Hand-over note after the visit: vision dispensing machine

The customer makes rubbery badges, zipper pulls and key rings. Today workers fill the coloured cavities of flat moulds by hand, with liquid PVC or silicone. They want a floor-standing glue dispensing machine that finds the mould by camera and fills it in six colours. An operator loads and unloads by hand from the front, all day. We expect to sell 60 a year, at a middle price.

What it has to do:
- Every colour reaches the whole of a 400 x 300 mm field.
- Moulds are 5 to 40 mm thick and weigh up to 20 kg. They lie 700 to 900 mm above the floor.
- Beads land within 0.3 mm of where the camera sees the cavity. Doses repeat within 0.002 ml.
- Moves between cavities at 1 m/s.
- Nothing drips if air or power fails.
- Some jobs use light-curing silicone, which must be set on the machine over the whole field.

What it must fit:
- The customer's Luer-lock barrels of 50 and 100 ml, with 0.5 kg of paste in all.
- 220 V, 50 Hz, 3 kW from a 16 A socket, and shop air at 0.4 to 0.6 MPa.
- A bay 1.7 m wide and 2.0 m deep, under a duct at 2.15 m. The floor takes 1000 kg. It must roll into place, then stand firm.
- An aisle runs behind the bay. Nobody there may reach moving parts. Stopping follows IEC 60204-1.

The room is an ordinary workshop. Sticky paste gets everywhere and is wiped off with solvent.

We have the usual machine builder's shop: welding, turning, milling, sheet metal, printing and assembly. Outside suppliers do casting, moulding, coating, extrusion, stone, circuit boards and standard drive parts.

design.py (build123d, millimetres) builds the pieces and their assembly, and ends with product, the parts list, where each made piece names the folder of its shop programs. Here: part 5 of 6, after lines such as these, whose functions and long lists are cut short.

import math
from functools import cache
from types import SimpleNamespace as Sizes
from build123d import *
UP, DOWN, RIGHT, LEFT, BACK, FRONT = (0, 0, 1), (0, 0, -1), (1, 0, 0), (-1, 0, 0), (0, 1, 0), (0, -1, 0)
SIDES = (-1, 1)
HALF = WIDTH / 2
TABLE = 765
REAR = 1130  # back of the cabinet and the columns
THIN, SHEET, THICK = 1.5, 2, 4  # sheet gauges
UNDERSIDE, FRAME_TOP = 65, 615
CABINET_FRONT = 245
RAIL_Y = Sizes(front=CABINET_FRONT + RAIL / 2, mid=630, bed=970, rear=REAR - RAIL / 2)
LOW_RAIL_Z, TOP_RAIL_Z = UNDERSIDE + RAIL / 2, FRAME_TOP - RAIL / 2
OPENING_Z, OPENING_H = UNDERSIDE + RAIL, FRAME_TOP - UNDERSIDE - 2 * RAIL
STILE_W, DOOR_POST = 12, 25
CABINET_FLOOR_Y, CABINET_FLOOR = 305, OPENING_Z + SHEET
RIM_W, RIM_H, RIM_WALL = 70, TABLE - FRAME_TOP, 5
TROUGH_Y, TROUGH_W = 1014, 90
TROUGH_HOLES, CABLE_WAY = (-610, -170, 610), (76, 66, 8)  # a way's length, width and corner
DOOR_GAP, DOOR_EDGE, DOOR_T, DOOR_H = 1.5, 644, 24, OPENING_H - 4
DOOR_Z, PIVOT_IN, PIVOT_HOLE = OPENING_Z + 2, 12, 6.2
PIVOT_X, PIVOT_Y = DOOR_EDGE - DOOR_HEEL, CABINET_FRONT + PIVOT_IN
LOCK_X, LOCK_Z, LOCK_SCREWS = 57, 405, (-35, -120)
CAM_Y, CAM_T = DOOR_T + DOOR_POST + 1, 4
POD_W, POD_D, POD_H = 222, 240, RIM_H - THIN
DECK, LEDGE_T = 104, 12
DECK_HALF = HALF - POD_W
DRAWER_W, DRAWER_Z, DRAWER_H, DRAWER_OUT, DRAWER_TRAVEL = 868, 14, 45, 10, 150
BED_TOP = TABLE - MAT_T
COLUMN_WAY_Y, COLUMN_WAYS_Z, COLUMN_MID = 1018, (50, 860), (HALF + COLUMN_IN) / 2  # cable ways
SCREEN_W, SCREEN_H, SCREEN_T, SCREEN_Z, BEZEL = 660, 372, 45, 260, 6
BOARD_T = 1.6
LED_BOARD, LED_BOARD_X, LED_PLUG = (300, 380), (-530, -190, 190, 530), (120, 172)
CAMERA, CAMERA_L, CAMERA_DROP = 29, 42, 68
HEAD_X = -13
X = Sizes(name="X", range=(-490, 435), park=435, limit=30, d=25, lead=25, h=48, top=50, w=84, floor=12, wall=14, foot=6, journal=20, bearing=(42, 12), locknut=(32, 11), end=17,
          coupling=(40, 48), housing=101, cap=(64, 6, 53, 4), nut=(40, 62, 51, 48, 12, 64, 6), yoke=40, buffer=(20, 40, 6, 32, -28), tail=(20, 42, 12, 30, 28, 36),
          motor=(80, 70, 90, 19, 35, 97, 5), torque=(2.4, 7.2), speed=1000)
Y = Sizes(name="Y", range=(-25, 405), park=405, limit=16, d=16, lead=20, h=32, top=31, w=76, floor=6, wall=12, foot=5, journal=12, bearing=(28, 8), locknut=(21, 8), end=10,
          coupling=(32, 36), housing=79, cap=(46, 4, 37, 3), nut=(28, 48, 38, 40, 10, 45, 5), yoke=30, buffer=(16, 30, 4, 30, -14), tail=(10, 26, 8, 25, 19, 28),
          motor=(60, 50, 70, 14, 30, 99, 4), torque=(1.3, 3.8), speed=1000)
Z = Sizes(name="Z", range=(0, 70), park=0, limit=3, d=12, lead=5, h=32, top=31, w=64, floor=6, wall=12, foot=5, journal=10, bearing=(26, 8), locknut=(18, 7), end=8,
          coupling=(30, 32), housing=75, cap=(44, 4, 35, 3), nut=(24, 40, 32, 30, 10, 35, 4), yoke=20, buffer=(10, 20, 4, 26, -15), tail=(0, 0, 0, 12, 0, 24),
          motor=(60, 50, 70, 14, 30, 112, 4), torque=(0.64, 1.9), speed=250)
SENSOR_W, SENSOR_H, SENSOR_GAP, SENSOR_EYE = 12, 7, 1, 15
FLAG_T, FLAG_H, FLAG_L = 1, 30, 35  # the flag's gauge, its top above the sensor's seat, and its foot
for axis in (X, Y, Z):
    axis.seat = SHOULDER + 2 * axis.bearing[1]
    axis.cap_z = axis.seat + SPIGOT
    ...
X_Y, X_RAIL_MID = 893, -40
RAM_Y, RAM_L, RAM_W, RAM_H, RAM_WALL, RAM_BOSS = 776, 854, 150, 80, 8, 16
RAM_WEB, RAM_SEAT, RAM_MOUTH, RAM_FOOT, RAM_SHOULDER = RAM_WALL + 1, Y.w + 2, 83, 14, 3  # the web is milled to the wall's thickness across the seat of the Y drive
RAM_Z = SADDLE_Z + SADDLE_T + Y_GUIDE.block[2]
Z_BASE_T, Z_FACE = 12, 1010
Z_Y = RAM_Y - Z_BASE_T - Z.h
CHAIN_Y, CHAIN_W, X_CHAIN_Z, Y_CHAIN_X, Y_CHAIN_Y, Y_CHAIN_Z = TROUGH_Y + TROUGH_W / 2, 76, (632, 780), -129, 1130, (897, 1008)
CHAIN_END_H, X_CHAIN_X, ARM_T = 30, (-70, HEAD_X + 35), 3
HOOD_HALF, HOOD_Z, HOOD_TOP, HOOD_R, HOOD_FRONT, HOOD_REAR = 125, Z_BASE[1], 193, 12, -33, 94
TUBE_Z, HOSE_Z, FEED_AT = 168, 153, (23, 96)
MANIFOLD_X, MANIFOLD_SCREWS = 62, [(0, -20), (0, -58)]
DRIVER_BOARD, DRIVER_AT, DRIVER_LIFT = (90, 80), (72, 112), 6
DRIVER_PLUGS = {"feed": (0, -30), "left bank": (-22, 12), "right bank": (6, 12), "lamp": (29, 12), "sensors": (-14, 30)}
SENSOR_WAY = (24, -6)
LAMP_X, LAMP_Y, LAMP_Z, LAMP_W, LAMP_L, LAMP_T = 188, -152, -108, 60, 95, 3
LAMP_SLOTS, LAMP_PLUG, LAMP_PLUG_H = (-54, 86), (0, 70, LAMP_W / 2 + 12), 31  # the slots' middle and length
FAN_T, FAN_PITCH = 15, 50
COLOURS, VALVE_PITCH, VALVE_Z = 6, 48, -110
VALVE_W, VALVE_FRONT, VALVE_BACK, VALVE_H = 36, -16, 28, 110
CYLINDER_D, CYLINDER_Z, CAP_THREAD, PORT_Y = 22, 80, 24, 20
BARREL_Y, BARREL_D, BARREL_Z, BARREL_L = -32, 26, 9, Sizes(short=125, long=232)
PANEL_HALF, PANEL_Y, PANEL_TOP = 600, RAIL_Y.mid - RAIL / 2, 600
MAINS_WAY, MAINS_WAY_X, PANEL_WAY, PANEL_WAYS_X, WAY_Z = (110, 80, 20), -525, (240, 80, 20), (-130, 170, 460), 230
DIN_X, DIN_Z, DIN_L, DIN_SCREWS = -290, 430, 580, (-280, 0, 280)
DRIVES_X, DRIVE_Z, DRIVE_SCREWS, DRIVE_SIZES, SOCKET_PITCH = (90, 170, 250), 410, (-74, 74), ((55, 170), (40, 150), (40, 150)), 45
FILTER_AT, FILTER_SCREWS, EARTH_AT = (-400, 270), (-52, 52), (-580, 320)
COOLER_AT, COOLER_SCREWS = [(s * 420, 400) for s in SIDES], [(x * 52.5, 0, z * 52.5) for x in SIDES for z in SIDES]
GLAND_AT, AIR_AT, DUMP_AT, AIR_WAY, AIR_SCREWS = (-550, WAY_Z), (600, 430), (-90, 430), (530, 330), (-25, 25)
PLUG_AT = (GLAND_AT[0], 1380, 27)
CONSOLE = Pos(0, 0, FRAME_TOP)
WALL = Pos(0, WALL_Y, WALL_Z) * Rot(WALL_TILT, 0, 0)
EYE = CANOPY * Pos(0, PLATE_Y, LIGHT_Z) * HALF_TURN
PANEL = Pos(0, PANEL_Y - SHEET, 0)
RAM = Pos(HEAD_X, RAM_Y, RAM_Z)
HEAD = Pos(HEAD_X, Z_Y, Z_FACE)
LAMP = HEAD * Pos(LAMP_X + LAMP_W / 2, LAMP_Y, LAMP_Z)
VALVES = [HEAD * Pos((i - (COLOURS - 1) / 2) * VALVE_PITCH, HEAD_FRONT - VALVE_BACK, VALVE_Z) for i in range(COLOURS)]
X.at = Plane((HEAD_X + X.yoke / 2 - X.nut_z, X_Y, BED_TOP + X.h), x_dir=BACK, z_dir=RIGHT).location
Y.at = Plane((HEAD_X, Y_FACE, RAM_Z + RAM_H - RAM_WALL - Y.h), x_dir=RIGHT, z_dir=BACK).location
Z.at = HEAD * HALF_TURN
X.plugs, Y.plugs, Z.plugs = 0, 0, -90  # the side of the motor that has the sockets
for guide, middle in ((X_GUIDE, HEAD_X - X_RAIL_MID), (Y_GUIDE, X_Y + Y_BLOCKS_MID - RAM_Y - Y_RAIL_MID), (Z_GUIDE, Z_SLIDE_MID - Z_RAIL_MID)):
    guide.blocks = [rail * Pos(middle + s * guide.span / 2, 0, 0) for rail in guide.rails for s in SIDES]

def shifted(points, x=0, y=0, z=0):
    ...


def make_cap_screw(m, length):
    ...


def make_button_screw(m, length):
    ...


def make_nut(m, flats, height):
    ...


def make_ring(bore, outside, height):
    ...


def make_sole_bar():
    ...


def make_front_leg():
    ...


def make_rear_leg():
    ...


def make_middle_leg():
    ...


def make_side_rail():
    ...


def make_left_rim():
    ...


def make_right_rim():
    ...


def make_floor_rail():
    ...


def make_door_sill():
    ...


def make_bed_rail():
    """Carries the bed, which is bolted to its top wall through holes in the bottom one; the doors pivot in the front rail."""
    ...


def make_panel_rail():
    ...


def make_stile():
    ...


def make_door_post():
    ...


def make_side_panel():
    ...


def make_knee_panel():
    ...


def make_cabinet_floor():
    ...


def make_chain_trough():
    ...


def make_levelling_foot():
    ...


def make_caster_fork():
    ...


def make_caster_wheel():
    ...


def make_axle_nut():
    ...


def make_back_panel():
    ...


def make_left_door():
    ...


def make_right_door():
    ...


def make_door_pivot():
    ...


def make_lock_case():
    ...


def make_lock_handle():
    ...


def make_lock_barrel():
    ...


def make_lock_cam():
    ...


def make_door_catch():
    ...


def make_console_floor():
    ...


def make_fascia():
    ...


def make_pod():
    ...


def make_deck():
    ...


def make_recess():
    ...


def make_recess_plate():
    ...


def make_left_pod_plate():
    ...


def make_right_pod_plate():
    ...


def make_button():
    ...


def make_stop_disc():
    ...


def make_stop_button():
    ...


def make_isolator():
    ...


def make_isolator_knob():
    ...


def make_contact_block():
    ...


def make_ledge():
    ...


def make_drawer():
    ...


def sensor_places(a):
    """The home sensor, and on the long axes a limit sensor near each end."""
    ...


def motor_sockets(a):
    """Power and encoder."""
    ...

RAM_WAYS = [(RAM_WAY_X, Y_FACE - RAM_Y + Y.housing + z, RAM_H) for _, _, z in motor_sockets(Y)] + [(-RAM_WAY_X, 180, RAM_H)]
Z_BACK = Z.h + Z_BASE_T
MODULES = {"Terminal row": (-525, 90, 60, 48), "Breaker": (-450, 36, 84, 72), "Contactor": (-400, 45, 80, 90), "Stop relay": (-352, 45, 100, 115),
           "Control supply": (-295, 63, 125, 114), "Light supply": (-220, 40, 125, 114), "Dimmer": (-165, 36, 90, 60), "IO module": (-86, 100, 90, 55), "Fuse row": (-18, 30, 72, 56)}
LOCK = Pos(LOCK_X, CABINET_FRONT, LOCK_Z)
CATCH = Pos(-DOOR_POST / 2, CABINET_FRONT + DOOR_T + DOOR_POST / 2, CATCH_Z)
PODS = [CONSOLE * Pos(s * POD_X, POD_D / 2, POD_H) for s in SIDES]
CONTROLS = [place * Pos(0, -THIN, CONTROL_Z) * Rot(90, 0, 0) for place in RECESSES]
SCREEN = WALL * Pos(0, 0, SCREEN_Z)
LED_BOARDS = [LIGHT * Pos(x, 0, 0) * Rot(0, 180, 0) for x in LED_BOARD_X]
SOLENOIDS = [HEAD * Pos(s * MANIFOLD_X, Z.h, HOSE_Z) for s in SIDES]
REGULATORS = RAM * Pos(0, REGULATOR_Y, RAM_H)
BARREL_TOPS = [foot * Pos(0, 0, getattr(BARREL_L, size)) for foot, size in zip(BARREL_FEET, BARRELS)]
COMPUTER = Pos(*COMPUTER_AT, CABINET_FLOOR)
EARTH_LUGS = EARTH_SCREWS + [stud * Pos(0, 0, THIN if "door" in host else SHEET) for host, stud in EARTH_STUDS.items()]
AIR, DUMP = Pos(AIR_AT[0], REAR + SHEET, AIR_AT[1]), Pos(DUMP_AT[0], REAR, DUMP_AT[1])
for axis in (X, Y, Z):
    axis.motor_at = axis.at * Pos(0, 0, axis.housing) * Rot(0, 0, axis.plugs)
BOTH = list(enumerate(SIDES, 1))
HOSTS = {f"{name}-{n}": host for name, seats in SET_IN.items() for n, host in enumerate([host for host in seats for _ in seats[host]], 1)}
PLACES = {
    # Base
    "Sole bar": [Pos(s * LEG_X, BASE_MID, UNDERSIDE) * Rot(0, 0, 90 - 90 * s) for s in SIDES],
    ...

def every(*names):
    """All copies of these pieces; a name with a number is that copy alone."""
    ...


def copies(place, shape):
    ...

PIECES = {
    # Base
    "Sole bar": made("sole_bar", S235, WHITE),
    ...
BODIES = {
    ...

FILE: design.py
    "head": every("Z ball nut", "Z nut housing", "Z nut screw", "Z flag", "Z flag screw", "Z block", "Z riser", "Z block screw", "Head plate", "Head bolt",
        "Z nut housing bolt", "Valve body", "Valve screw", "Valve spring", "Valve cap", "Stroke screw", "Stroke nut", "Air seal", "Paste seal", "Backup ring", "Air plug",
        "Valve fitting", "Fluid block", "Fluid block screw", "Feed plug", "Nozzle ring", "Nozzle", "Luer fitting", "Barrel clip", "Clip screw", "Short barrel",
        "Long barrel", "White paste", "Yellow paste", "Blue paste", "Green paste", "Sky blue paste", "Red paste", "Barrel adapter", "Barrel fitting", "Lamp bracket",
        "Lamp bracket screw", "Lamp", "Lamp screw", "Lamp fitting", "Lamp fan", "Fan guard", "Fan screw", "Head dowel", "Head diamond dowel", "Valve dowel",
        "Valve diamond dowel", "Valve seat"),
    **{f"needle {i}": [f"Piston-{i}", f"Piston ring-{i}", f"Needle-{i}"] for i in range(1, COLOURS + 1)},
}


# ---------------------------------------------------------------- Joins and order of assembly

PAIR, SIX = (1, 2), range(1, COLOURS + 1)


def joined(how, *pairs):
    return [[a, b, how] for a, b in pairs]


def to_all(how, one, *names):
    return [[copy, one, how] for copy in every(*names)]


# Every screw on the three drives, the saddle, the ram and the head goes in with threadlocker, and so do the casters, the door pivots and the fans' nuts; the valves' plugs
# and fittings go in with thread sealant. They are listed as plain threads
JOINS = [
    *[[copy, host, "crimp" if "rivet" in copy else "press"] for copy, host in HOSTS.items()],
    *[j for name, host in (("Mains", "Electrical plate"), ("Panel", "Electrical plate"), ("Trough", "Chain trough"), ("Column", "Inner skin"), ("Canopy", "Canopy floor"), ("Tray", "Y chain tray"), ("Ram", "Ram"))
      for j in to_all("snap", f"{host}-1", f"{name} grommet")],
    # Base: MIG welds
    *[j for i in PAIR for rail in ("Sole bar", "Side rail") for j in to_all("weld", f"{rail}-{i}", f"Front leg-{i}", f"Middle leg-{i}", f"Rear leg-{i}")],
    *[j for i in PAIR for j in to_all("weld", f"Side rail-{i}", "Bed rail", "Panel rail", "Chain trough")],
    *joined("weld", ("Left rim-1", "Side rail-1"), ("Right rim-1", "Side rail-2")),
    *to_all("weld", "Door sill-1", "Middle leg", "Stile", "Door post", "Cabinet floor"),
    *to_all("weld", "Bed rail-1", "Stile", "Door post"),
    *to_all("weld", "Floor rail-1", "Rear leg", "Cabinet floor"),
    *[j for i in PAIR for j in to_all("weld", f"Side panel-{i}", f"Front leg-{i}", f"Rear leg-{i}", f"Side rail-{i}") + to_all("weld", f"Knee panel-{i}", f"Front leg-{i}", f"Middle leg-{i}")],
    # Console, columns, canopy and guard: TIG stitch welds, dressed flush; the drawer's front and the monitor's bracket: spot welds
    *to_all("weld", "Console floor-1", "Fascia", "Pod", "Recess", "Slide web"),
    *to_all("weld", "Fascia-1", "Pod", "Recess", "Deck"),
    *to_all("weld", "Deck-1", "Pod", "Slide web"),
    *joined("weld", ("Drawer front-1", "Drawer-1"), ("Monitor bracket-1", "Monitor wall-1")),
    *[j for i in PAIR for j in to_all("weld", f"Inner skin-{i}", f"Column edge-{i}", f"Column spine-{2 * i - 1}", f"Column spine-{2 * i}", f"Front post-{i}", f"Rear post-{i}")],
    *[j for i in PAIR for j in to_all("weld", f"Outer skin-{i}", f"Column edge-{i}", f"Column spine-{2 * i}")],
    *[[f"Post shoe-{4 * i - k}", f"{post} post-{i}", "weld"] for i in PAIR for post, ks in (("Front", (3, 2)), ("Rear", (1, 0))) for k in ks],
    *[j for plate in ("Canopy floor-1", "Canopy lid-1") for j in to_all("weld", plate, "Canopy front", "Canopy side")],
    *to_all("weld", "Canopy front-1", "Canopy side"),
    *to_all("weld", "Light tray-1", "Canopy side", "Canopy lid"),
    *[j for i in PAIR for j in to_all("weld", f"Guard deck-{i}", "Left guard cheek", "Right guard cheek")],
    # Table
    *to_all("weld", "Purge tray-1", "Purge tray end"),
    *joined("glue", ("Table mat-1", "Bed-1"), ("Inlay-1", "Bed-1"), ("Ledge-1", "Deck-1")),
    *to_all("glue", "Bed-1", "Rail pin"),
    *joined("rests", ("Purge tray-1", "Table mat-1"), ("Keyboard-1", "Ledge-1"), ("Mouse pad-1", "Ledge-1"), ("Mouse-1", "Mouse pad-1")),
    # Drives and valves
    *[j for a in "XYZ" for j in to_all("clamp", f"{a} coupling-1", f"{a} ball screw", f"{a} rotor")],
    *[[f"{a} circlip-1", f"{a} ball screw-1", "snap"] for a in "XY"],
    *[j for i in SIX for j in joined("glue", (f"Needle-{i}", f"Piston-{i}"), (f"Valve seat-{i}", f"Nozzle-{i}")) + joined("press", (f"Air seal-{i}", f"Valve body-{i}"), (f"Paste seal-{i}", f"Fluid block-{i}"))],
    *to_all("snap", "Mounting rail-1", *MODULES),
]


def put(way, travel, *names):
    return [{"put": [copy for name in names for copy in ([name] if name[0] == "@" else every(name))], "from": list(way), "travel": travel}]


def lead(moves, *names):
    """Several straight moves, from its place outward."""
    return [{"put": put(UP, 0, *names)[0]["put"], "path": [list(move) for move in moves]}]


def one_by_one(way, travel, *names):
    return [step for name in names for step in put(way, travel, name)]


def screw_in(*names, travel=None, sense=1):
    """Each copy comes along its own axis; like ones that point the same way go in one step."""
    batches = {}
    for copy in every(*names):
        piece, _, number = copy.rpartition("-")
        way = tuple(round(sense * v, 4) + 0.0 for v in Plane(PLACES[piece][int(number) - 1]).z_dir)
        batches.setdefault((piece, way), []).append(copy)
    return [step for (piece, way), batch in batches.items() for step in put(way, travel or int(PIECES[piece]["bought"].rpartition("x")[2]) + 8, *batch)]


def group(name, way, travel, *steps):
    """Steps that are done aside; what they give is then put in as one."""
    return [{"group": name, "steps": [step for some in steps for step in some]}, *put(way, travel, "@" + name)]


def with_nuts(way, travel, *names):
    """Tubes, sheets and plates get their nuts, studs and dowels aside."""
    steps = []
    for copy in every(*names):
        nuts = [nut for nut, host in HOSTS.items() if host == copy]
        fitted = screw_in(*[n for n in nuts if "nut" in n], travel=18) + screw_in(*[n for n in nuts if "stud" in n], travel=24, sense=-1) + screw_in(*[n for n in nuts if "dowel" in n])
        steps += group(f"{copy} with nuts", way, travel, put(UP, 10, copy), fitted) if nuts else put(way, travel, copy)
    return steps


def earth_steps(i):
    """Lug i with its washer, under a screw or a nut."""
    way = tuple(round(v) for v in Plane(EARTH_LUGS[i - 1]).z_dir)
    return one_by_one(way, 14, f"Earth lug-{i}", f"Earth washer-{i}", f"Earth screw-{i}" if i in PAIR else f"Earth nut-{i - 2}")


def drive_steps(a, way, *moves):
    """The locknut is tightened while it stands free of the housing, and the cap goes over it. moves take the drive out of its place."""
    n, out = a.name, tuple(round(v) for v in Plane(a.at).z_dir)
    back, length = tuple(-v for v in out), a.housing - a.nut_z + 20
    steps = put(out, 10, f"{n} ball screw", f"{n} ball nut") + put(out, length, f"{n} nut housing") + screw_in(f"{n} nut screw") + put(out, FLAG_L + 5, f"{n} flag") + screw_in(f"{n} flag screw")
    bearings = [step for i in PAIR for step in put(out, 110, f"{n} thrust inner ring-{i}", f"{n} thrust outer ring-{i}")]
    steps += group(f"{n} bearing unit", out, 90, put(out, 10, f"{n} drive housing"), bearings, screw_in(f"{n} buffer-1", travel=12))
    steps += one_by_one(out, 100, f"{n} locknut", f"{n} bearing cap") + screw_in(f"{n} cap screw", travel=100) + put(out, 100, f"{n} coupling")
    steps += put(out, 50, f"{n} motor", f"{n} rotor") + screw_in(f"{n} motor screw")
    tail = put(way, 10, f"{n} tail block") + screw_in(f"{n} buffer-2", travel=12)
    if a.tail[0]:
        steps += put(back, 30, f"{n} tail inner ring", f"{n} tail outer ring") + put(back, 15, f"{n} circlip") + group(f"{n} stop", back, 60, tail)
    fitted = [{"group": f"{n} drive", "steps": steps}, *lead(moves, f"@{n} drive"), *screw_in(f"{n} housing bolt", *[f"{n} bearing block screw"] * (a is not X))]
    if a.tail[0]:
        return fitted + screw_in(f"{n} tail bolt")
    return group(f"{n} stop", way, 60, tail) + screw_in(f"{n} tail bolt") + fitted


def guide_steps(n, way, along, travel):
    """The rails, then the blocks from their ends, then the sensors."""
    blocks = put(along, travel, f"{n} block-1", f"{n} block-3") + put(along, travel, f"{n} block-2", f"{n} block-4")
    return put(way, 40, f"{n} rail") + screw_in(f"{n} rail screw") + blocks + put(way, 30, f"{n} sensor") + screw_in(f"{n} sensor screw")


def column_steps(i):
    out = (2 * i - 3, 0, 0)
    inward = (-out[0], 0, 0)
    return group(f"column {i}", UP, 100, with_nuts(UP, 10, f"Inner skin-{i}"), put(out, 40, f"Column spine-{2 * i - 1}", f"Column spine-{2 * i}", f"Column edge-{i}"),
                 with_nuts(inward, 40, f"Front post-{i}", f"Rear post-{i}"), put(inward, 40, *[f"Post shoe-{4 * i - k}" for k in range(4)]), put(out, 40, f"Outer skin-{i}"),
                 put(inward, 40, f"Column cover-{i}"), screw_in(*every("Column cover screw")[3 * i - 3:3 * i]))


def valve_steps(i):
    plunger = group(f"plunger {i}", UP, 140, put(UP, 10, f"Piston-{i}"), put(DOWN, 20, f"Needle-{i}"), put(UP, 25, f"Piston ring-{i}"))
    wet_end = group(f"wet end {i}", DOWN, 40, put(UP, 10, f"Fluid block-{i}"), one_by_one(UP, 20, f"Paste seal-{i}", f"Backup ring-{COLOURS + i}", f"Luer fitting-{i}"),
                    put(DOWN, 15, f"Nozzle ring-{i}"), group(f"nozzle {i}", DOWN, 15, put(UP, 10, f"Nozzle-{i}"), put(UP, 25, f"Valve seat-{i}")), screw_in(f"Feed plug-{i}"))
    return group(f"valve {i}", FRONT, 100, put(UP, 10, f"Valve body-{i}"), one_by_one(UP, 45, f"Backup ring-{i}", f"Air seal-{i}"), screw_in(f"Air plug-{i}"), wet_end,
                 screw_in(f"Fluid block screw-{2 * i - 1}", f"Fluid block screw-{2 * i}"), plunger,
                 one_by_one(UP, 40, *[f"{piece}-{i}" for piece in ("Valve spring", "Valve cap", "Stroke screw", "Stroke nut", "Valve fitting", "Barrel clip")]),
                 screw_in(f"Clip screw-{2 * i - 1}", f"Clip screw-{2 * i}"))


def adapter_steps(i):
    """A quarter turn frees the adapter from the barrel's ears."""
    return [{**put(UP, 20, f"Barrel adapter-{i}")[0], "turn": {"at": list(BARREL_TOPS[i - 1].position), "axis": list(UP), "angle": 90}}]


WALL_FRONT = tuple(round(v, 4) for v in -Plane(WALL).y_dir)
ORDER = [
    # The welded base
    *put(UP, 10, "Sole bar"), *with_nuts(UP, 50, "Front leg", "Middle leg", "Rear leg"), *with_nuts(UP, 600, "Door sill", "Floor rail", "Cabinet floor"),
    *with_nuts(UP, 50, "Side rail"), *with_nuts(FRONT, 250, "Stile", "Door post"), *with_nuts(UP, 120, "Bed rail", "Panel rail"),
    *put(LEFT, 60, "Knee panel-1"), *put(RIGHT, 60, "Knee panel-2"), *put(LEFT, 30, "Side panel-1"), *put(RIGHT, 30, "Side panel-2"),
    *put(UP, 50, "Chain trough"), *with_nuts(UP, 50, "Left rim", "Right rim"),
    *[step for i in range(1, 5) for step in group(f"foot {i}", DOWN, 60, put(UP, 10, f"Levelling foot-{i}"), put(UP, 70, f"Foot nut-{i}"))],
    *[step for i in range(1, 5) for step in put(DOWN, 40, f"Caster fork-{i}", f"Caster wheel-{i}", f"Caster axle head-{i}", f"Caster axle head-{i + 4}")],
    # Cabinet
    *put(UP, 50, "Trough grommet"), *earth_steps(3),
    group("electrics", UP, 0, with_nuts(UP, 10, "Electrical plate"), put(FRONT, 30, "Mounting rail", "X servo drive", "Y servo drive", "Z servo drive", "Mains filter", "Mains grommet", "Panel grommet"),
          screw_in("Mounting rail screw", "Servo drive screw", "Filter screw"), earth_steps(1), put(FRONT, 30, *MODULES))[0],
    *lead([(0, -20, 0), (0, 0, 640)], "@electrics"),
    *screw_in("Panel bolt", "Panel foot screw"), *put(UP, 500, "Computer"), *screw_in("Computer screw"),
    *put(UP, 50, "X chain anchor"), *screw_in("X chain anchor screw"),
    # Bed and X axis
    *put(UP, 40, "Bed pad"), *put(UP, 200, "Bed"), *lead([(0, 0, -140), (0, -400, 0)], "Bed bolt-1", "Bed bolt-3"), *lead([(0, 0, -140), (0, 300, 0)], "Bed bolt-2", "Bed bolt-4"),
    *screw_in("Rail pin"), *guide_steps("X", UP, RIGHT, 670), *with_nuts(UP, 50, "X riser"), *screw_in("X block screw"), *drive_steps(X, UP, (0, 0, 150)), *screw_in("Yoke bolt"),
    *group("X chain arm", BACK, 30, put(UP, 10, "X chain arm"), put(DOWN, 20, "X chain end"), screw_in("X chain end screw")), *screw_in("X chain arm screw"),
    *column_steps(1), *column_steps(2), *put(RIGHT, 20, "Column grommet"),
    *[step for i, s in BOTH for step in lead([(0, 0, 200), (-60 * s, 0, 0), (0, 0, 820)], *every("Column bolt")[4 * i - 4:4 * i])],
    *group("left cover", UP, 80, put(UP, 10, "Left X cover"), put(DOWN, 40, "Cover splice"), screw_in(*every("Splice screw")[:4])),
    *put(UP, 80, "Right X cover"), *screw_in(*every("Splice screw")[4:], "X cover screw"), *put(FRONT, 200, "Mirror cover"), *screw_in("Mirror screw"),
    # Doors
    *lead([(-40, 0, 0), (0, -300, 0)], "Door catch"), *lead([(-30, 0, 0), (0, -300, 0)], "Catch screw"), *put(UP, 20, "Door washer"),
    *group("left door", FRONT, 250, with_nuts(UP, 10, "Left door"), earth_steps(6)),
    *group("right door", FRONT, 250, with_nuts(UP, 10, "Right door"), earth_steps(7), put(FRONT, 80, "Lock case", "Lock barrel", "Lock handle"), screw_in("Lock screw")),
    *[step for name in ("Lock cam", "Cam screw") for step in lead([(0, 40, 0), (138, 0, 0), (0, 0, WAY_Z - LOCK_Z), (0, 950, 0)], name)],
    *[step for i in range(1, 5) for step in lead([(0, 0, 40 if i in PAIR else -40), (0, 950, 0)], f"Door pivot-{i}")],
    # Ram
    *group("ram", UP, 100, with_nuts(UP, 10, "Ram"), put(UP, 20, "Ram grommet"), earth_steps(2), guide_steps("Y", DOWN, BACK, 700), drive_steps(Y, DOWN, (0, 0, -10), (0, RAM_L, 0)),
           screw_in("Belly pillar", travel=20), put(BACK, RAM_L + 20, "Ram belly"), screw_in("Ram belly screw"), with_nuts(DOWN, 40, "Saddle plate"), screw_in("Y block screw", "Y nut housing bolt"),
           put(BACK, 20, "Ram tail"), screw_in("Ram tail screw")),
    *screw_in("Saddle bolt"),
    *group("Y chain tray", UP, 40, put(UP, 10, "Y chain tray"), put(UP, 40, "Y chain anchor", "Tray grommet"), screw_in("Y chain anchor screw")), *screw_in("Y chain tray screw"),
    *group("Y chain arm", UP, 40, put(UP, 10, "Y chain arm"), put(UP, 40, "Y chain end"), screw_in("Y chain end screw")), *screw_in("Y chain arm screw"),
    # Z unit and hood
    *put(FRONT, 80, "Z base"), *screw_in("Z base bolt"), *guide_steps("Z", FRONT, UP, 130), *drive_steps(Z, FRONT, (0, -100, 0)), *with_nuts(FRONT, 80, "Z riser"), *screw_in("Z block screw"),
    *put(UP, 30, "Regulator bank"), *screw_in("Regulator screw"),
    *put(FRONT, 80, "Solenoid bank"), *screw_in("Solenoid screw"), *one_by_one(BACK, 20, "Board spacer", "Driver board"), *screw_in("Driver board screw"),
    *screw_in("Front pillar", "Rear pillar", travel=20), *put(UP, 160, "Hood"), *screw_in("Hood screw"),
    *put(FRONT, 20, "Hood face-1"), *put(BACK, 20, "Hood face-2"), *screw_in("Hood face screw"),
    # Head
    *with_nuts(FRONT, 40, "Head plate"), *screw_in("Head bolt", "Z nut housing bolt"), *[step for i in SIX for step in valve_steps(i)], *screw_in("Valve screw"),
    *group("lamp", FRONT, 150, put(UP, 10, "Lamp"), put(LEFT, 20, "Lamp bracket"), screw_in("Lamp screw"), put(UP, 20, "Lamp fitting"), one_by_one(FRONT, 30, "Lamp fan", "Fan guard"), screw_in("Fan screw")),
    *screw_in("Lamp bracket screw"),
    # Console
    *group("console", FRONT, 260, with_nuts(UP, 10, "Console floor"), put(FRONT, 20, "Fascia"), with_nuts(UP, 160, "Recess", "Pod", "Slide web"), put(UP, 60, "Deck"), earth_steps(4),
           *[put(FRONT, 230, f"Slide track-{i}", f"Slide runner-{i}") for i in PAIR], screw_in("Track screw", travel=20),
           group("drawer", FRONT, 240, put(UP, 10, "Drawer"), put(FRONT, 20, "Drawer front")),
           *[lead([(-14 * s, 0, 0), (0, 0, 30), (0, -220, 0)], f"Runner screw-{2 * i - k}") for i, s in BOTH for k in (1, 0)]),
    *screw_in("Console bolt"),
    *group("stop", FRONT, 130, put(UP, 10, "Recess plate-1"), one_by_one(FRONT, 50, "Stop disc", "Stop button"), put(BACK, 50, "Stop contacts")),
    *group("isolator", FRONT, 130, put(UP, 10, "Recess plate-2"), put(FRONT, 50, "Isolator", "Isolator knob"), put(BACK, 50, "Isolator contacts")), *screw_in("Recess screw"),
    *group("left buttons", UP, 50, put(UP, 10, "Left pod plate"), put(UP, 40, *every("Steel button")[:5]), put(DOWN, 40, *every("Button nut")[:5])),
    *group("right buttons", UP, 50, put(UP, 10, "Right pod plate"), put(UP, 40, *every("Steel button")[5:], "Green button", "Black button"), put(DOWN, 40, *every("Button nut")[5:])),
    *screw_in("Pod screw"), *put(UP, 60, "Ledge"),
    # Table
    *put(UP, 40, "Table mat"), *one_by_one(UP, 40, "Inlay", "Plate base", "Work plate"), *screw_in("Plate screw"),
    *group("purge tray", UP, 40, put(UP, 10, "Purge tray"), put(UP, 30, "Purge tray end")),
    # Monitor wall, canopy and rear
    *group("monitor wall", UP, 560, with_nuts(UP, 10, "Monitor wall"), put([-v for v in WALL_FRONT], 100, "Monitor bracket"), put(WALL_FRONT, 70, "Monitor", "Screen"), screw_in("Monitor screw"),
           put(WALL_FRONT, 20, "Left blanking plate", "Right blanking plate"), screw_in("Blanking screw")),
    *screw_in("Wall screw"),
    *group("canopy", UP, 100, with_nuts(UP, 10, "Canopy floor"), one_by_one(UP, 170, "Canopy front", "Canopy side"), with_nuts(UP, 60, "Light tray"), with_nuts(UP, 20, "Canopy lid"),
           put(DOWN, 160, "LED board"), screw_in("LED board screw"),
           group("camera", DOWN, 160, put(UP, 10, "Camera hanger"), put(BACK, 30, "Camera"), screw_in("Camera screw"), put(DOWN, 20, "Lens")), screw_in("Hanger screw"),
           group("diffuser", BACK, 1100, put(UP, 10, "Diffuser"), put(UP, 20, "Diffuser strip")), screw_in("Diffuser screw"), put(DOWN, 20, "Canopy grommet"),
           put(UP, 20, "Canopy hatch"), screw_in("Hatch screw")),
    *screw_in("Canopy nut", travel=20), *put(BACK, 50, "Rear wall"), *screw_in("Rear wall screw"),
    *group("back", BACK, 80, with_nuts(UP, 10, "Back panel"), earth_steps(5), put(FRONT, 30, "Cabinet fan", "Dump valve"), put(BACK, 30, "Gland", "Filter regulator"), put(FRONT, 30, "Gland nut"),
           screw_in("Cabinet fan screw", "Air unit screw", "Dump valve screw"), put(FRONT, 10, "Back panel nut")),
    *screw_in("Back panel screw"), *put(UP, 40, "Mains plug"),
    *group("guard", BACK, 600, with_nuts(UP, 10, "Guard deck"), with_nuts(LEFT, 60, "Left guard cheek"), with_nuts(RIGHT, 60, "Right guard cheek")),
    *lead([(0, 30, 0), (0, 0, -20), (0, 600, 0)], "Guard screw"),
    *put(LEFT, 30, "Side pane-1"), *put(RIGHT, 30, "Side pane-2"), *put(BACK, 30, "Rear pane"), *screw_in("Pane screw"),
    *put(UP, 130, "Short barrel", "Long barrel"), *put(UP, BARREL_L.long, *[name for name in PIECES if name.endswith(" paste")]),
    *[step for i in SIX for step in adapter_steps(i)], *put(UP, 20, "Barrel fitting"), *put(UP, 30, "Keyboard", "Mouse pad"), *put(UP, 30, "Mouse"),
]


# ---------------------------------------------------------------- Cables and air lines

POWER, SIGNAL, MOTOR, ENCODER, NETWORK, AIR_LINE = "black rubber", "#6c7076 plastic", "#24262a rubber", "#4a4d52 plastic", "#2a5fb0 plastic", "#e4ecee plastic"
EARTH_WIRE = "#9bc11c plastic"


def curve(d, finish, *stations):
    """A line through stations (body, point, direction)."""
    return {"d": d, "finish": finish, "through": [[body, [round(v, 2) for v in Vector(p)], [round(v, 4) + 0.0 for v in Vector(way).normalized()]] for body, p, way in stations]}


def stations(d, *route):
    """Rounds the corners of a route to five diameters; a name in it is the body that holds the corners after it."""
    body, points, bodies = "frame", [], []
    for item in route:
        if isinstance(item, str):
            body = item
        else:
            points, bodies = points + [Vector(item)], bodies + [body]
    runs = [b - a for a, b in zip(points, points[1:])]
    room = [run.length * (0.95 if i in (0, len(runs) - 1) else 0.49) for i, run in enumerate(runs)]
    out = [(bodies[0], points[0], runs[0])]
    for i, (a, b) in enumerate(zip(runs, runs[1:]), 1):
        reach = min(5 * d * math.tan(math.radians(a.get_angle(b)) / 2), room[i - 1], room[i])
        out += [(bodies[i], points[i] - a.normalized() * reach, a)] * (reach > 0.1) + [(bodies[i], points[i] + b.normalized() * reach, b)]
    return out + [(bodies[-1], points[-1], runs[-1])]


def cable(d, finish, *route):
    return curve(d, finish, *stations(d, *route))


def at(place, *points):
    return [(place * Pos(*p)).position for p in points]


def terminal(name, i, side):
    """A terminal of a module on the mounting rail, in its upper (1) or lower (-1) row."""
    x, w, h, d = MODULES[name]
    count = max(2, w // 12)
    return at(PANEL, (x + (i - (count - 1) / 2) * w / count, 18 - d, DIN_Z + side * (h / 2 - 9)))[0]


def drive_socket(i, side, row):
    """Left and right: control supply with stop circuit, and limits or brake supply, in the upper row (1); mains and bus in the middle (0); motor and encoder below (-1)."""
    width, depth = DRIVE_SIZES[i]
    return at(PANEL, (DRIVES_X[i] + side * width / 4, -depth - 10, DRIVE_Z + SOCKET_PITCH * row))[0]


def drive_chain(d, finish, source, side, row, y, rise=0):
    """From a source to the X drive, and on to Y and Z."""
    sockets = [drive_socket(i, side, row) + Vector(0, 0, rise) for i in range(3)]
    return [jumper(d, finish, a, b + Vector(0, 0, 4), y) for a, b in zip([source] + [s - Vector(0, 0, 4) for s in sockets], sockets)]


def jumper(d, finish, a, b, y):
    return cable(d, finish, a, (a.X, y, a.Z), (b.X, y, b.Z), b)


def through_plate(socket, z, y, out=45):
    """From a socket forward, down, and back through a way in the electrical plate as far as y."""
    return [socket, (socket.X, socket.Y - out, socket.Z), (socket.X, socket.Y - out, z), (socket.X, y, z)]


def to_pod(socket, x, y, z):
    """From a socket up under the bed, across to x, and forward over the front rail."""
    return [socket, (socket.X, y, socket.Z), (socket.X, y, z), (x, y, z), (x, POD_D - 30, z)]


def up_column(k, top):
    """From the cabinet through the trough, up close behind the bed where the saddle's lines don't come, and up inside the left column."""
    x, y, z, lane = TROUGH_HOLES[0] - 30 + 9 * k, TROUGH_Y + 18 + 9 * k, TABLE + COLUMN_WAYS_Z[0] - 20 + 9 * k, COLUMN_WAY_Y - 12 + 8 * k
    return [(x, y, WAY_Z + 40 + 9 * k), (x, y, FRAME_TOP + 35), (x, COLUMN_WAY_Y, BED_TOP - 40), (x, COLUMN_WAY_Y, z), (-COLUMN_MID, lane, z), (-COLUMN_MID, lane, top)]


def out_of_column(k, top, *end):
    """Up the column, across to the x of the first of the points that follow, and along them."""
    way = up_column(k, top)
    return [*way, (end[0].X, way[-1][1], top), *end]


def to_lug(i, reach=50):
    return at(EARTH_LUGS[i - 1], (0, reach, 2.5), (0, 16, 2.5))


def door_earth(i, name, *route):
    """Hangs in a loop by the hinge, which pays out as the door opens."""
    (behind, lug), (_, y, z) = to_lug(i, 42), route[-1]
    x, low = math.copysign(PIVOT_X - 10, lug.X), lug.Z - 140
    return cable(4, EARTH_WIRE, *route, (x, y, z), (x, y, low), name, (behind.X, behind.Y, low), behind, lug)


X_LOOP, Y_LOOP = 345, 1440


def x_chain(offset):
    y, (low, high) = CHAIN_Y + offset, X_CHAIN_Z
    bend = X_LOOP - (high - low) / 2
    return [("frame", (X_CHAIN_X[0] + 18, y, low), RIGHT), ("frame", (bend, y, low), RIGHT), ("frame", (X_LOOP, y, (low + high) / 2), UP), ("frame", (bend, y, high), LEFT), ("saddle", (X_CHAIN_X[1] + 18, y, high), LEFT)]


def y_chain(offset):
    x, (low, high) = HEAD_X + Y_CHAIN_X + offset, Y_CHAIN_Z
    bend = Y_LOOP - (high - low) / 2
    return [("saddle", (x, Y_CHAIN_Y + 18, low), BACK), ("saddle", (x, bend, low), BACK), ("saddle", (x, Y_LOOP, (low + high) / 2), UP), ("saddle", (x, bend, high), FRONT), ("ram", (x, Y_CHAIN_Y + 18, high), FRONT)]


CHAIN_LINES = (4, 8, 6, 8, 5, 6, 7, 7)  # their diameters; they lie 1 apart


def chain_line(k, finish, start, end):
    """Line k of those that run from the cabinet through both energy chains to the ram. start(y) leads to the trough, end(x, z) away from the chain."""
    d = CHAIN_LINES[k]
    offset = sum(CHAIN_LINES[:k]) + k + d / 2 - (sum(CHAIN_LINES) + len(CHAIN_LINES) - 1) / 2
    across, along = x_chain(offset), y_chain(-offset)
    (x, _, low), y, high = along[0][1], CHAIN_Y + offset, Y_CHAIN_Z[1]
    rise = start(y)
    below = stations(d, *rise, (TROUGH_HOLES[1], y, Vector(rise[-1]).Z), (TROUGH_HOLES[1], y, X_CHAIN_Z[0]), across[0][1])
    between = stations(d, "saddle", across[-1][1], (x, y, X_CHAIN_Z[1]), (x, y, low), along[0][1])
    return curve(d, finish, *below, *across[1:-1], *between, *along[1:-1], *stations(d, "ram", along[-1][1], *end(x, high)))


def from_drive(i, side, k):
    return lambda y: through_plate(drive_socket(i, side, -1), WAY_Z - 25 + 10 * k, y)


def to_y_motor(i):
    (way,), (socket,) = at(RAM, RAM_WAYS[i]), at(Y.motor_at, (motor_sockets(Y)[i][0] - 4, -9, motor_sockets(Y)[i][2]))
    y, z = Y_CHAIN_Y - 70 - 12 * i, way.Z + 40 + 12 * i
    return lambda x, high: [(x, y, high), (way.X, y, z), (way.X, way.Y, z), way - Vector(0, 0, RAM_WEB + 8), socket]


def to_regulators(across, y):
    return lambda x, z: [(x, RAM_Y + y, z), (HEAD_X + across, RAM_Y + y, z), at(REGULATORS, (across, 20, z - RAM_Z - RAM_H))[0]]


def under_hood(x, y, z, into):
    """From the chain forward beside the ram, and up inside the hood to a socket that faces the rear."""
    return lambda side, high: [(side, Z_Y + y, high), (HEAD_X + x, Z_Y + y, high), *at(HEAD, (x, y, z), (x, into, z))]


def to_z_motor(i):
    reach, _, z = motor_sockets(Z)[i]
    return under_hood(0, 75 + 9 * i, Z.housing + z, reach)


def board_plug(name, shift=0):
    """A plug on the driver board, and the corner behind it, in the head's coordinates."""
    x, y = DRIVER_PLUGS[name]
    return [(DRIVER_AT[0] + x + shift, depth, DRIVER_AT[1] - y) for depth in (Z_BACK + DRIVER_LIFT + BOARD_T, HOOD_REAR - 18)]


def barrel_tube(i):
    side = -1 if i < COLOURS / 2 else 1
    slot, (port,), (fitting,) = side * (34 + 12 * abs(i - 2.5)), at(REGULATORS, (15 * i - 37.5, -26, 30)), at(BARREL_TOPS[i], (0, 0, 21.5))
    rear, front, rise = at(HEAD, (slot, HOOD_REAR + 32, TUBE_Z), (slot, HOOD_FRONT - 5, TUBE_Z), (slot * 0.8, HOOD_FRONT - 28, TUBE_Z + 26))
    over = Vector(fitting.X - rise.X, fitting.Y - rise.Y, 0)
    crown = Vector(rise.X, rise.Y, Z_FACE + TUBE_CROWNS[i]) + over * 0.4
    return curve(4, AIR_LINE, *stations(4, "ram", port, (port.X, rear.Y, port.Z), rear, front), ("ram", rise, UP), ("head", crown, over),
                 ("head", (fitting.X, fitting.Y, max(fitting.Z + 15, crown.Z - 120)), DOWN), ("head", fitting, DOWN))


# The bows of the inner, middle and outer hose on the right, which pay out the Z stroke: crown and belly, each a point of the head and a direction
HOSE_BOWS = [(((29, -94, 158), (-15, -45, -29)), ((38, -71, 48), (-37, 57, -33))), (((92, -81, 161), (30, -19, -11)), ((109, -88, 79), (-20, -2, -44))),
             (((113, -85, 161), (36, -22, -15)), ((147, -69, 86), (-6, 17, -39)))]


def valve_hose(i):
    """A tube of 6 in a black sleeve."""
    side, (fitting,) = -1 if i < COLOURS / 2 else 1, at(VALVES[i], (0, PORT_Y, VALVE_H + 16.5))
    (port,) = at(SOLENOIDS[side > 0], (16 * (i % 3 - 1), -50, 0))
    bow = [(body, at(HEAD, (side * p[0], *p[1:]))[0], (side * way[0], *way[1:])) for body, (p, way) in zip(("ram", "head"), HOSE_BOWS[int(abs(i - 2.5))])]
    return curve(8, POWER, ("ram", port, FRONT), ("ram", port + Vector(0, -18, 0), FRONT), *bow, ("head", fitting, DOWN))


def valve_feed(side, k):
    y, z = FEED_AT[0], FEED_AT[1] + 6 * k
    way = at(HEAD, (side * (MANIFOLD_X + 26), y, z), (side * (HOOD_HALF + 3), y, z), (side * (166 + 5 * k), 45, 45), (side * 125, 125 + 6 * k, 8 - 3 * k)) + at(REGULATORS, (side * 46, 8 * k, 32))
    return curve(4, AIR_LINE, *zip(["ram"] * 5, way, [(side, 0, 0), (side, 0, 0), (0, 0.4, -1), (-side, 1.2, 0), (-side, 0, 0)]))


def coil_lead(side):
    plug = board_plug("left bank" if side < 0 else "right bank")
    x, (_, y, _), z = side * (HOOD_HALF - 17), plug[1], HOOD_Z - 16
    under = [(plug[1][0], y, z), (x, y, z), (x, 0, z), (side * MANIFOLD_X, 0, z), (side * MANIFOLD_X, 0, HOSE_Z - 52)]
    return cable(4, SIGNAL, "ram", *at(HEAD, *plug, *under))


def x_sensor_lead(k):
    (start,), lane, x = at(sensor_places(X)[k], (12, -SENSOR_W / 2, 2)), X_Y + X.sensor_x - (19, 16, 22)[k], TROUGH_HOLES[2] - 20 + 4 * k
    z, y = WAY_Z + 20 + 4 * k, TROUGH_Y + 22
    return cable(3, SIGNAL, *through_plate(drive_socket(0, 1, 1) + Vector(0, 0, 6 * k - 6), z, y, 60 + 4 * k), (x, y, z), (x, y, start.Z), (x, lane, start.Z), (start.X, lane, start.Z), start)


def y_sensor_lead(k):
    (start,), (way,), plug = at(sensor_places(Y)[k], (12, -SENSOR_W / 2, 5.3)), at(RAM, RAM_WAYS[2]), at(HEAD, *board_plug("sensors", 5 * k - 7))
    lane, top, beside = way.X + (0, 3, -3)[k], way.Z + 14 + 3 * k, HEAD_X - RAM_W / 2 - 8
    into_lane = [(lane, start.Y, start.Z)] * (k < 2)  # the last sensor lies beside the way
    return cable(3, SIGNAL, "ram", start, *into_lane, (lane, way.Y, start.Z), (lane, way.Y, top), (beside, way.Y, top), (beside, plug[1].Y, top), (plug[1].X, plug[1].Y, top), *plug[::-1])


def button_lead(k, button, pole, row=0):
    """Row 0 goes to the contact, row 1 to the lamp. The first button resets the stop relay."""
    socket = terminal("IO module", 1 + k / 2 + pole / 8, 1) if k else terminal("Stop relay", 2 + pole / 8, 1)
    (start,), side = at(button, (2 * pole, 8.2, 4 * row - 24)), math.copysign(1, button.position.X)
    lane, y = side * (DECK_HALF + 14 + 4 * (k % 8)) + pole, start.Y + 20 + 2 * row
    return cable(1.6, SIGNAL, *to_pod(socket + Vector(0, 0, 2 * row), lane, 390 - 4 * k + pole, FRAME_TOP + 5 + 2 * row),
                 (lane, POD_D - 30 + 2 * row, TABLE - 90), (start.X, y, TABLE - 60), (start.X, y, start.Z), start)


def control_lead(d, socket, y, side, shift=0):
    (end,) = at(CONTROLS[side], (shift, 0, -THIN - 52))
    return cable(d, POWER, *to_pod(socket, end.X, y, FRAME_TOP + 15), end + Vector(0, 35, 0), end)

def computer_port(k):
    """A socket on the computer's back, and the way from it to the rear of the cabinet."""
    (port,) = at(COMPUTER, (30 * k - 30, 110, WAY_Z - CABINET_FLOOR))
    return [port, (port.X, up_column(k, 0)[0][1], port.Z)]


FILTER_IN, FILTER_OUT = at(PANEL, *[(FILTER_AT[0], -42, FILTER_AT[1] + z) for z in (-30, 30)])
COMPUTER_POWER, COMPUTER_BUS = at(COMPUTER, (-100, -110, 50), (-60, -110, 80))
MONITOR_PORTS = [at(SCREEN, (x, SCREEN_T + 70, -100), (x, SCREEN_T, -100)) for x in (-200, -240)]
LED_PLUGS = [at(board, (s * LED_PLUG[0], LED_PLUG[1], BOARD_T), (s * LED_PLUG[0], LED_PLUG[1], 32)) for board in LED_BOARDS for s in SIDES[::-1]]
COLUMN_TOP, (CAMERA_PLUG,) = TABLE + COLUMN_WAYS_Z[1], at(EYE, (0, -12, CAMERA_L - CAMERA_DROP + 8))
FUSED = [terminal("Fuse row", 0.5 + 0.4 * k, -1) for k in range(-2, 3)]
LAMP_LEAD = at(LAMP, *shifted([(0, 0, 0), (18, 22, 40), (34, 46, 12), (-30, 95, -35)], *LAMP_PLUG[:2], LAMP_PLUG[2] + LAMP_PLUG_H))
DUMP_PORTS = at(DUMP, (22, -20, 30), (-22, -20, 30), (0, -32, 75), (12, -36, 22))  # air in and out, coil, pressure switch
TUBE_CROWNS = (225, 285, 222, 252, 280, 262)

# Supply: 220 V 50 Hz, 3 kW (13.6 A), 3 x 2.5 mm2: plug, terminal row, isolator, 16 A breaker, filter.
# Earth: from the terminal row, a wire of 2.5 mm2 each to the electrical plate, the ram, the cabinet's floor, the console, the back panel and both doors.
# 220 V behind the contactor: the power stages of the X, Y and Z servo drives (17, 9 and 6 A peak). Each feeds its motor by a screened cable with an earth core (1.5 mm2 on X,
#   0.75 on Y and Z) and reads its encoder by another. The X sensors go to the X drive; the Y limits go on from the head cable's terminals to the Y drive.
# 24 V 10 A, control supply, ahead of the contactor, over five fuses (9 A in all):
#   4 A, stop relay (2.8 A): the contactor's coil, the dump valve, and the IO module's second group of outputs. That group feeds the regulators (0.7 A) and, by a 14-core cable,
#     the driver board, which switches the six solenoids (1 A) and the lamp with its fan (0.5 A), and gathers the Y and Z sensors.
#   2 A, IO module (0.6 A): it reads 12 buttons, the stop relay and the pressure switch, and its first group switches the green buttons' lamps and the two cabinet fans.
#   6.3 A, computer (3.8 A). 2 A, the drives' control supply (1.5 A), so that bus and encoders stay alive with the contactor open.
#   1 A, Z brake (0.3 A): the Z drive's brake output switches it, by a pair in the motor cable.
# 24 V 5 A, light supply, which limits its own current: dimmer and four LED boards in a chain (1.9 A), monitor (1.5 A). The computer powers the camera over its network cable.
# Bus: computer, IO module, X, Y and Z drive. The IO module sets and reads the regulators by RS-485.
# Stop, category 1 of IEC 60204-1: the button's two contacts open the stop relay. At once it sets the drives' quick stop (X stands in 40 ms and 20 mm, Y in 16 mm) and takes the
#   24 V from dump valve, regulators, solenoids and lamp, so the barrels vent and the springs shut the needles. After 0.2 s it opens both channels of safe torque off and drops
#   the contactor; the Z brake sets and the dynamic brakes short the motors, as they do if the mains fails. It resets by the first button on the left pod, if the contactor has dropped.
# Air, 0.4 to 0.6 MPa: filter regulator, dump valve, regulator bank; from there six regulated tubes to the barrels, and six at line pressure to the solenoids.
CABLES = [
    # Mains
    cable(10, POWER, *through_plate(terminal("Terminal row", 1, -1), WAY_Z, REAR + 90, 60), (PLUG_AT[0], REAR + 130, PLUG_AT[2]), PLUG_AT),
    control_lead(8, terminal("Terminal row", 1, 1), 465, 1, 10), control_lead(8, terminal("Breaker", 1, 1), 450, 1, -10),
    jumper(8, POWER, terminal("Breaker", 1, -1), FILTER_IN, 470), jumper(8, POWER, FILTER_OUT, terminal("Contactor", 1, -1), 460),
    *[jumper(6, POWER, FILTER_OUT + Vector(x, 0, 0), terminal(name, 0, -1), y) for name, x, y in (("Control supply", 12, 445), ("Light supply", 22, 435))],
    *drive_chain(7, POWER, terminal("Contactor", 1, 1), -1, 0, 355),
    # Earth
    cable(4, EARTH_WIRE, *through_plate(terminal("Terminal row", 0, -1), to_lug(1)[0].Z, PANEL_Y - 30, 35)[:-1], *to_lug(1)),
    cable(4, EARTH_WIRE, *through_plate(terminal("Terminal row", 2, -1), WAY_Z, 0, 105)[:2], *to_lug(3)),
    cable(4, EARTH_WIRE, *to_pod(terminal("Terminal row", 4, 1), to_lug(4)[0].X, 480, to_lug(4)[0].Z)[:-1], *to_lug(4)),
    cable(4, EARTH_WIRE, *through_plate(terminal("Terminal row", 3, -1), to_lug(5)[0].Z, REAR - 60), *to_lug(5)),
    *[door_earth(i, name, a, (a.X, 400, a.Z), (a.X, 331, z)) for i, name, a, z in ((6, "left door", terminal("Terminal row", 5, -1), 470), (7, "right door", terminal("Terminal row", 6, 1), 525))],
    # 24 V, stop circuit and bus
    *[cable(5, SIGNAL, a, (a.X, 440, a.Z), (b.X, 440, a.Z), (b.X, 500, b.Z), b) for a, b in [(terminal("Control supply", 4, 1), terminal("Fuse row", 0.5, 1))]],
    jumper(5, SIGNAL, FUSED[0], terminal("Stop relay", 0, -1), 448), jumper(5, SIGNAL, FUSED[1], terminal("IO module", 0, 1), 425),
    jumper(6, SIGNAL, FUSED[2], COMPUTER_POWER, 312), jumper(5, SIGNAL, terminal("Light supply", 0, 1), terminal("Dimmer", 1, 1), 455),
    control_lead(6, terminal("Stop relay", 0, 1), 435, 0), jumper(4, SIGNAL, terminal("Stop relay", 1, -1), terminal("Contactor", 0, -1), 470),
    jumper(4, SIGNAL, terminal("Stop relay", 1, 1), terminal("IO module", 0.5, 1), 415), jumper(5, SIGNAL, terminal("Stop relay", 1.5, -1), terminal("IO module", 0, -1), 438),
    *drive_chain(6, SIGNAL, terminal("Stop relay", 2.3, -1), -1, 1, 372, 9), *drive_chain(5, SIGNAL, FUSED[3], -1, 1, 384, -9), jumper(4, SIGNAL, FUSED[4], drive_socket(2, 1, 1), 328),
    jumper(4, SIGNAL, terminal("IO module", 6, -1), drive_socket(1, 1, 1), 336), jumper(5, NETWORK, COMPUTER_BUS, terminal("IO module", 7, -1), 320),
    *drive_chain(5, NETWORK, terminal("IO module", 7.3, 1), 1, 0, 372),
    *[button_lead(k, button, pole) for k, button in enumerate(PLACES["Steel button"] + PLACES["Green button"] + PLACES["Black button"]) for pole in SIDES],
    *[button_lead(k, button, pole, 1) for k, button in enumerate(PLACES["Green button"], len(PLACES["Steel button"])) for pole in SIDES],
    *[cable(4, SIGNAL, *through_plate(terminal("IO module", 1 + k, -1), WAY_Z - 25, REAR - 19), (x, REAR - 19, WAY_Z - 25), (x, REAR - 19, z - 60)) for k, (x, z) in enumerate(COOLER_AT)],
    cable(4, SIGNAL, *through_plate(terminal("IO module", 3, -1), WAY_Z, REAR - 110), (DUMP_PORTS[3].X, REAR - 110, DUMP_PORTS[3].Z), DUMP_PORTS[3]),
    *[cable(4, SIGNAL, a, (a.X, 428, a.Z), (x, 428, WAY_Z), (x, REAR - 125, WAY_Z), (DUMP_PORTS[2].X, REAR - 125, DUMP_PORTS[2].Z), DUMP_PORTS[2]) for a, x in [(terminal("Stop relay", 1.9, -1), -230)]],
    # X motor and sensors
    *[cable(d, finish, *from_drive(0, side, k)(y), (x, y, WAY_Z - 25 + 10 * k), (x, y, socket.Z - 100), (socket.X, y, socket.Z), socket)
      for k, (d, finish, side, socket) in enumerate(zip((9, 6), (MOTOR, ENCODER), SIDES, at(X.motor_at, *motor_sockets(X)))) for x, y in [(TROUGH_HOLES[2] + 24 * k, CHAIN_Y - 5)]],
    *[x_sensor_lead(k) for k in range(3)],
    # The energy chains' side bands, and the lines in them
    *[curve(10, "black plastic", *chain(s * 34)) for chain in (x_chain, y_chain) for s in SIDES],
    chain_line(0, EARTH_WIRE, lambda y: through_plate(terminal("Terminal row", 4, -1), WAY_Z - 25, y), lambda x, z: [(x, to_lug(2)[1].Y, z), to_lug(2)[1]]),
    chain_line(1, MOTOR, from_drive(1, -1, 2), to_y_motor(0)), chain_line(2, ENCODER, from_drive(1, 1, 3), to_y_motor(1)),
    chain_line(3, AIR_LINE, lambda y: [DUMP_PORTS[1], DUMP_PORTS[1] - Vector(150, 0, 0), (DUMP_PORTS[1].X - 150, y, 360)], to_regulators(0, 235)),
    chain_line(4, SIGNAL, lambda y: through_plate(terminal("IO module", 5, -1), WAY_Z + 20, y), to_regulators(-25, 210)),
    chain_line(5, ENCODER, from_drive(2, 1, 5), to_z_motor(1)), chain_line(6, MOTOR, from_drive(2, -1, 4), to_z_motor(0)),
    chain_line(7, SIGNAL, lambda y: through_plate(terminal("IO module", 4, -1), WAY_Z + 10, y), under_hood(board_plug("feed")[0][0], HOOD_REAR - 12, *board_plug("feed")[0][:0:-1])),
    # Monitor, camera and light
    cable(6, POWER, *computer_port(0), *out_of_column(0, COLUMN_TOP - 15, *MONITOR_PORTS[0])),
    cable(6, NETWORK, *computer_port(1), *out_of_column(1, CAMERA_PLUG.Z, CAMERA_PLUG)),
    cable(5, SIGNAL, *through_plate(terminal("Light supply", 2, -1), WAY_Z + 25, TROUGH_Y + 36), *out_of_column(2, COLUMN_TOP, *MONITOR_PORTS[1])),
    cable(5, SIGNAL, *through_plate(terminal("Dimmer", 1, -1), WAY_Z + 25, TROUGH_Y + 45), *out_of_column(3, LED_PLUGS[0][1].Z, *LED_PLUGS[0][::-1])),
    *[cable(5, SIGNAL, *a, *b[::-1]) for a, b in zip(LED_PLUGS[1::2], LED_PLUGS[2::2])],
    # On the ram and the head
    *[y_sensor_lead(k) for k in range(3)], *[coil_lead(s) for s in SIDES],
    cable(3, SIGNAL, "ram", *at(sensor_places(Z)[0], (21, 0, 5)), *at(HEAD, *[(SENSOR_WAY[0], y, SENSOR_WAY[1]) for y in (Z.h - 5, HOOD_REAR - 18)], *board_plug("sensors", 8)[::-1])),
    curve(6, "#c9cfdc plastic", *zip(["head"] * 4, LAMP_LEAD, (UP, (0.6, 1, 0), DOWN, (-1, 0.4, 0))),
          *stations(6, "ram", *at(HEAD, (board_plug("lamp")[0][0], HOOD_REAR - 18, 10), *board_plug("lamp")[::-1]))),
    cable(2, POWER, "head", *at(LAMP, *[(-LAMP_W / 2 - x, y, -12) for x, y in ((0, -FAN_T / 2), (9, -FAN_T / 2), (9, 60), (0, 60))])),
    # Air
    cable(8, AIR_LINE, *at(AIR, (-20, 26, 29)), (AIR_WAY[0], REAR + 28, AIR_AT[1] + 29), *[(AIR_WAY[0], REAR + y, AIR_WAY[1]) for y in (95, -140)],
          (DUMP_AT[0] + 100, REAR - 140, AIR_WAY[1]), DUMP_PORTS[0] + Vector(78, 0, 0), DUMP_PORTS[0]),
    *[line for i in range(COLOURS) for line in (barrel_tube(i), valve_hose(i), valve_feed(-1 if i < 3 else 1, i % 3 - 1))],
]


if __name__ == "__main__":
    assembly = Compound(children=[
        *copies(PLACES["Sole bar"], make_sole_bar()),  # Sole bar
        *copies(PLACES["Front leg"], make_front_leg()),  # Front leg
        *copies(PLACES["Middle leg"], make_middle_leg()),  # Middle leg
        *copies(PLACES["Rear leg"], make_rear_leg()),  # Rear leg
        *copies(PLACES["Side rail"], make_side_rail()),  # Side rail
        Pos(RIM_W / 2 - HALF, POD_D, FRAME_TOP + RIM_H / 2) * make_left_rim(),  # Left rim-1
        Pos(HALF - RIM_W / 2, POD_D, FRAME_TOP + RIM_H / 2) * make_right_rim(),  # Right rim-1
        Pos(0, RAIL_Y.front, LOW_RAIL_Z) * make_door_sill(),  # Door sill-1
        *copies(PLACES["Floor rail"], make_floor_rail()),  # Floor rail
        *copies(PLACES["Bed rail"], make_bed_rail()),  # Bed rail
        Pos(0, RAIL_Y.mid, TOP_RAIL_Z) * make_panel_rail(),  # Panel rail-1
        *copies(PLACES["Stile"], make_stile()),  # Stile
        Pos(0, CABINET_FRONT + DOOR_T + DOOR_POST / 2, OPENING_Z) * make_door_post(),  # Door post-1
        *copies(PLACES["Side panel"], make_side_panel()),  # Side panel
        *copies(PLACES["Knee panel"], make_knee_panel()),  # Knee panel
        Pos(0, 0, OPENING_Z) * make_cabinet_floor(),  # Cabinet floor-1
        Pos(0, CHAIN_Y, FRAME_TOP) * make_chain_trough(),  # Chain trough-1
        *copies(PLACES["Levelling foot"], make_levelling_foot()),  # Levelling foot
        *copies(PLACES["Foot nut"], make_nut(16, 24, 8)),  # Foot nut
        *copies(PLACES["Caster fork"], make_caster_fork()),  # Caster fork
        *copies(PLACES["Caster wheel"], make_caster_wheel()),  # Caster wheel
        *copies(PLACES["Caster axle head"], make_axle_nut()),  # Caster axle head
        Pos(0, REAR, 0) * make_back_panel(),  # Back panel-1
        *copies(PLACES["Back panel screw"], make_button_screw(5, 12)),  # Back panel screw
        Pos(0, CABINET_FRONT, DOOR_Z) * make_left_door(),  # Left door-1
        Pos(0, CABINET_FRONT, DOOR_Z) * make_right_door(),  # Right door-1
        *copies(PLACES["Door washer"], make_ring(PIVOT_HOLE, 12, 2)),  # Door washer
        *copies(PLACES["Door pivot"], make_door_pivot()),  # Door pivot
        LOCK * make_lock_case(),  # Lock case-1
        LOCK * Pos(0, -7, -108) * make_lock_barrel(),  # Lock barrel-1
        LOCK * make_lock_handle(),  # Lock handle-1
        LOCK * Pos(0, CAM_Y, 0) * make_lock_cam(),  # Lock cam-1
        *copies(PLACES["Cam screw"], make_button_screw(5, 10)),  # Cam screw
        *copies(PLACES["Lock screw"], make_button_screw(4, 6)),  # Lock screw
        CATCH * make_door_catch(),  # Door catch-1
        *copies(PLACES["Catch screw"], make_button_screw(3, 12)),  # Catch screw
        CONSOLE * make_console_floor(),  # Console floor-1
        CONSOLE * make_fascia(),  # Fascia-1
        *copies(PLACES["Pod"], make_pod()),  # Pod
        CONSOLE * Pos(0, 0, DECK) * make_deck(),  # Deck-1
        *copies(PLACES["Recess"], make_recess()),  # Recess
        *copies(PLACES["Console bolt"], make_cap_screw(8, 16)),  # Console bolt
        *copies(PLACES["Recess plate"], make_recess_plate()),  # Recess plate
        *copies(PLACES["Recess screw"], make_button_screw(3, 6)),  # Recess screw
        PODS[0] * make_left_pod_plate(),  # Left pod plate-1
        PODS[1] * make_right_pod_plate(),  # Right pod plate-1
        *copies(PLACES["Pod screw"], make_button_screw(4, 6)),  # Pod screw
        *copies(PLACES["Steel button"], make_button()),  # Steel button
        *copies(PLACES["Green button"], make_button()),  # Green button
        *copies(PLACES["Black button"], make_button()),  # Black button
        *copies(PLACES["Button nut"], make_nut(19, 22, 3)),  # Button nut
        CONTROLS[0] * make_stop_disc(),  # Stop disc-1
        CONTROLS[0] * Pos(0, 0, 1) * make_stop_button(),  # Stop button-1
        CONTROLS[1] * make_isolator(),  # Isolator-1
        CONTROLS[1] * Rot(0, 0, 15) * make_isolator_knob(),  # Isolator knob-1
        CONTROLS[0] * Pos(0, 0, -THIN) * Rot(180, 0, 0) * make_contact_block(),  # Stop contacts-1
        CONTROLS[1] * Pos(0, 0, -THIN) * Rot(180, 0, 0) * make_contact_block(),  # Isolator contacts-1
        CONSOLE * Pos(0, 0, DECK) * make_ledge(),  # Ledge-1
        CONSOLE * Pos(0, 0, DRAWER_Z + 2) * make_drawer(),  # Drawer-1
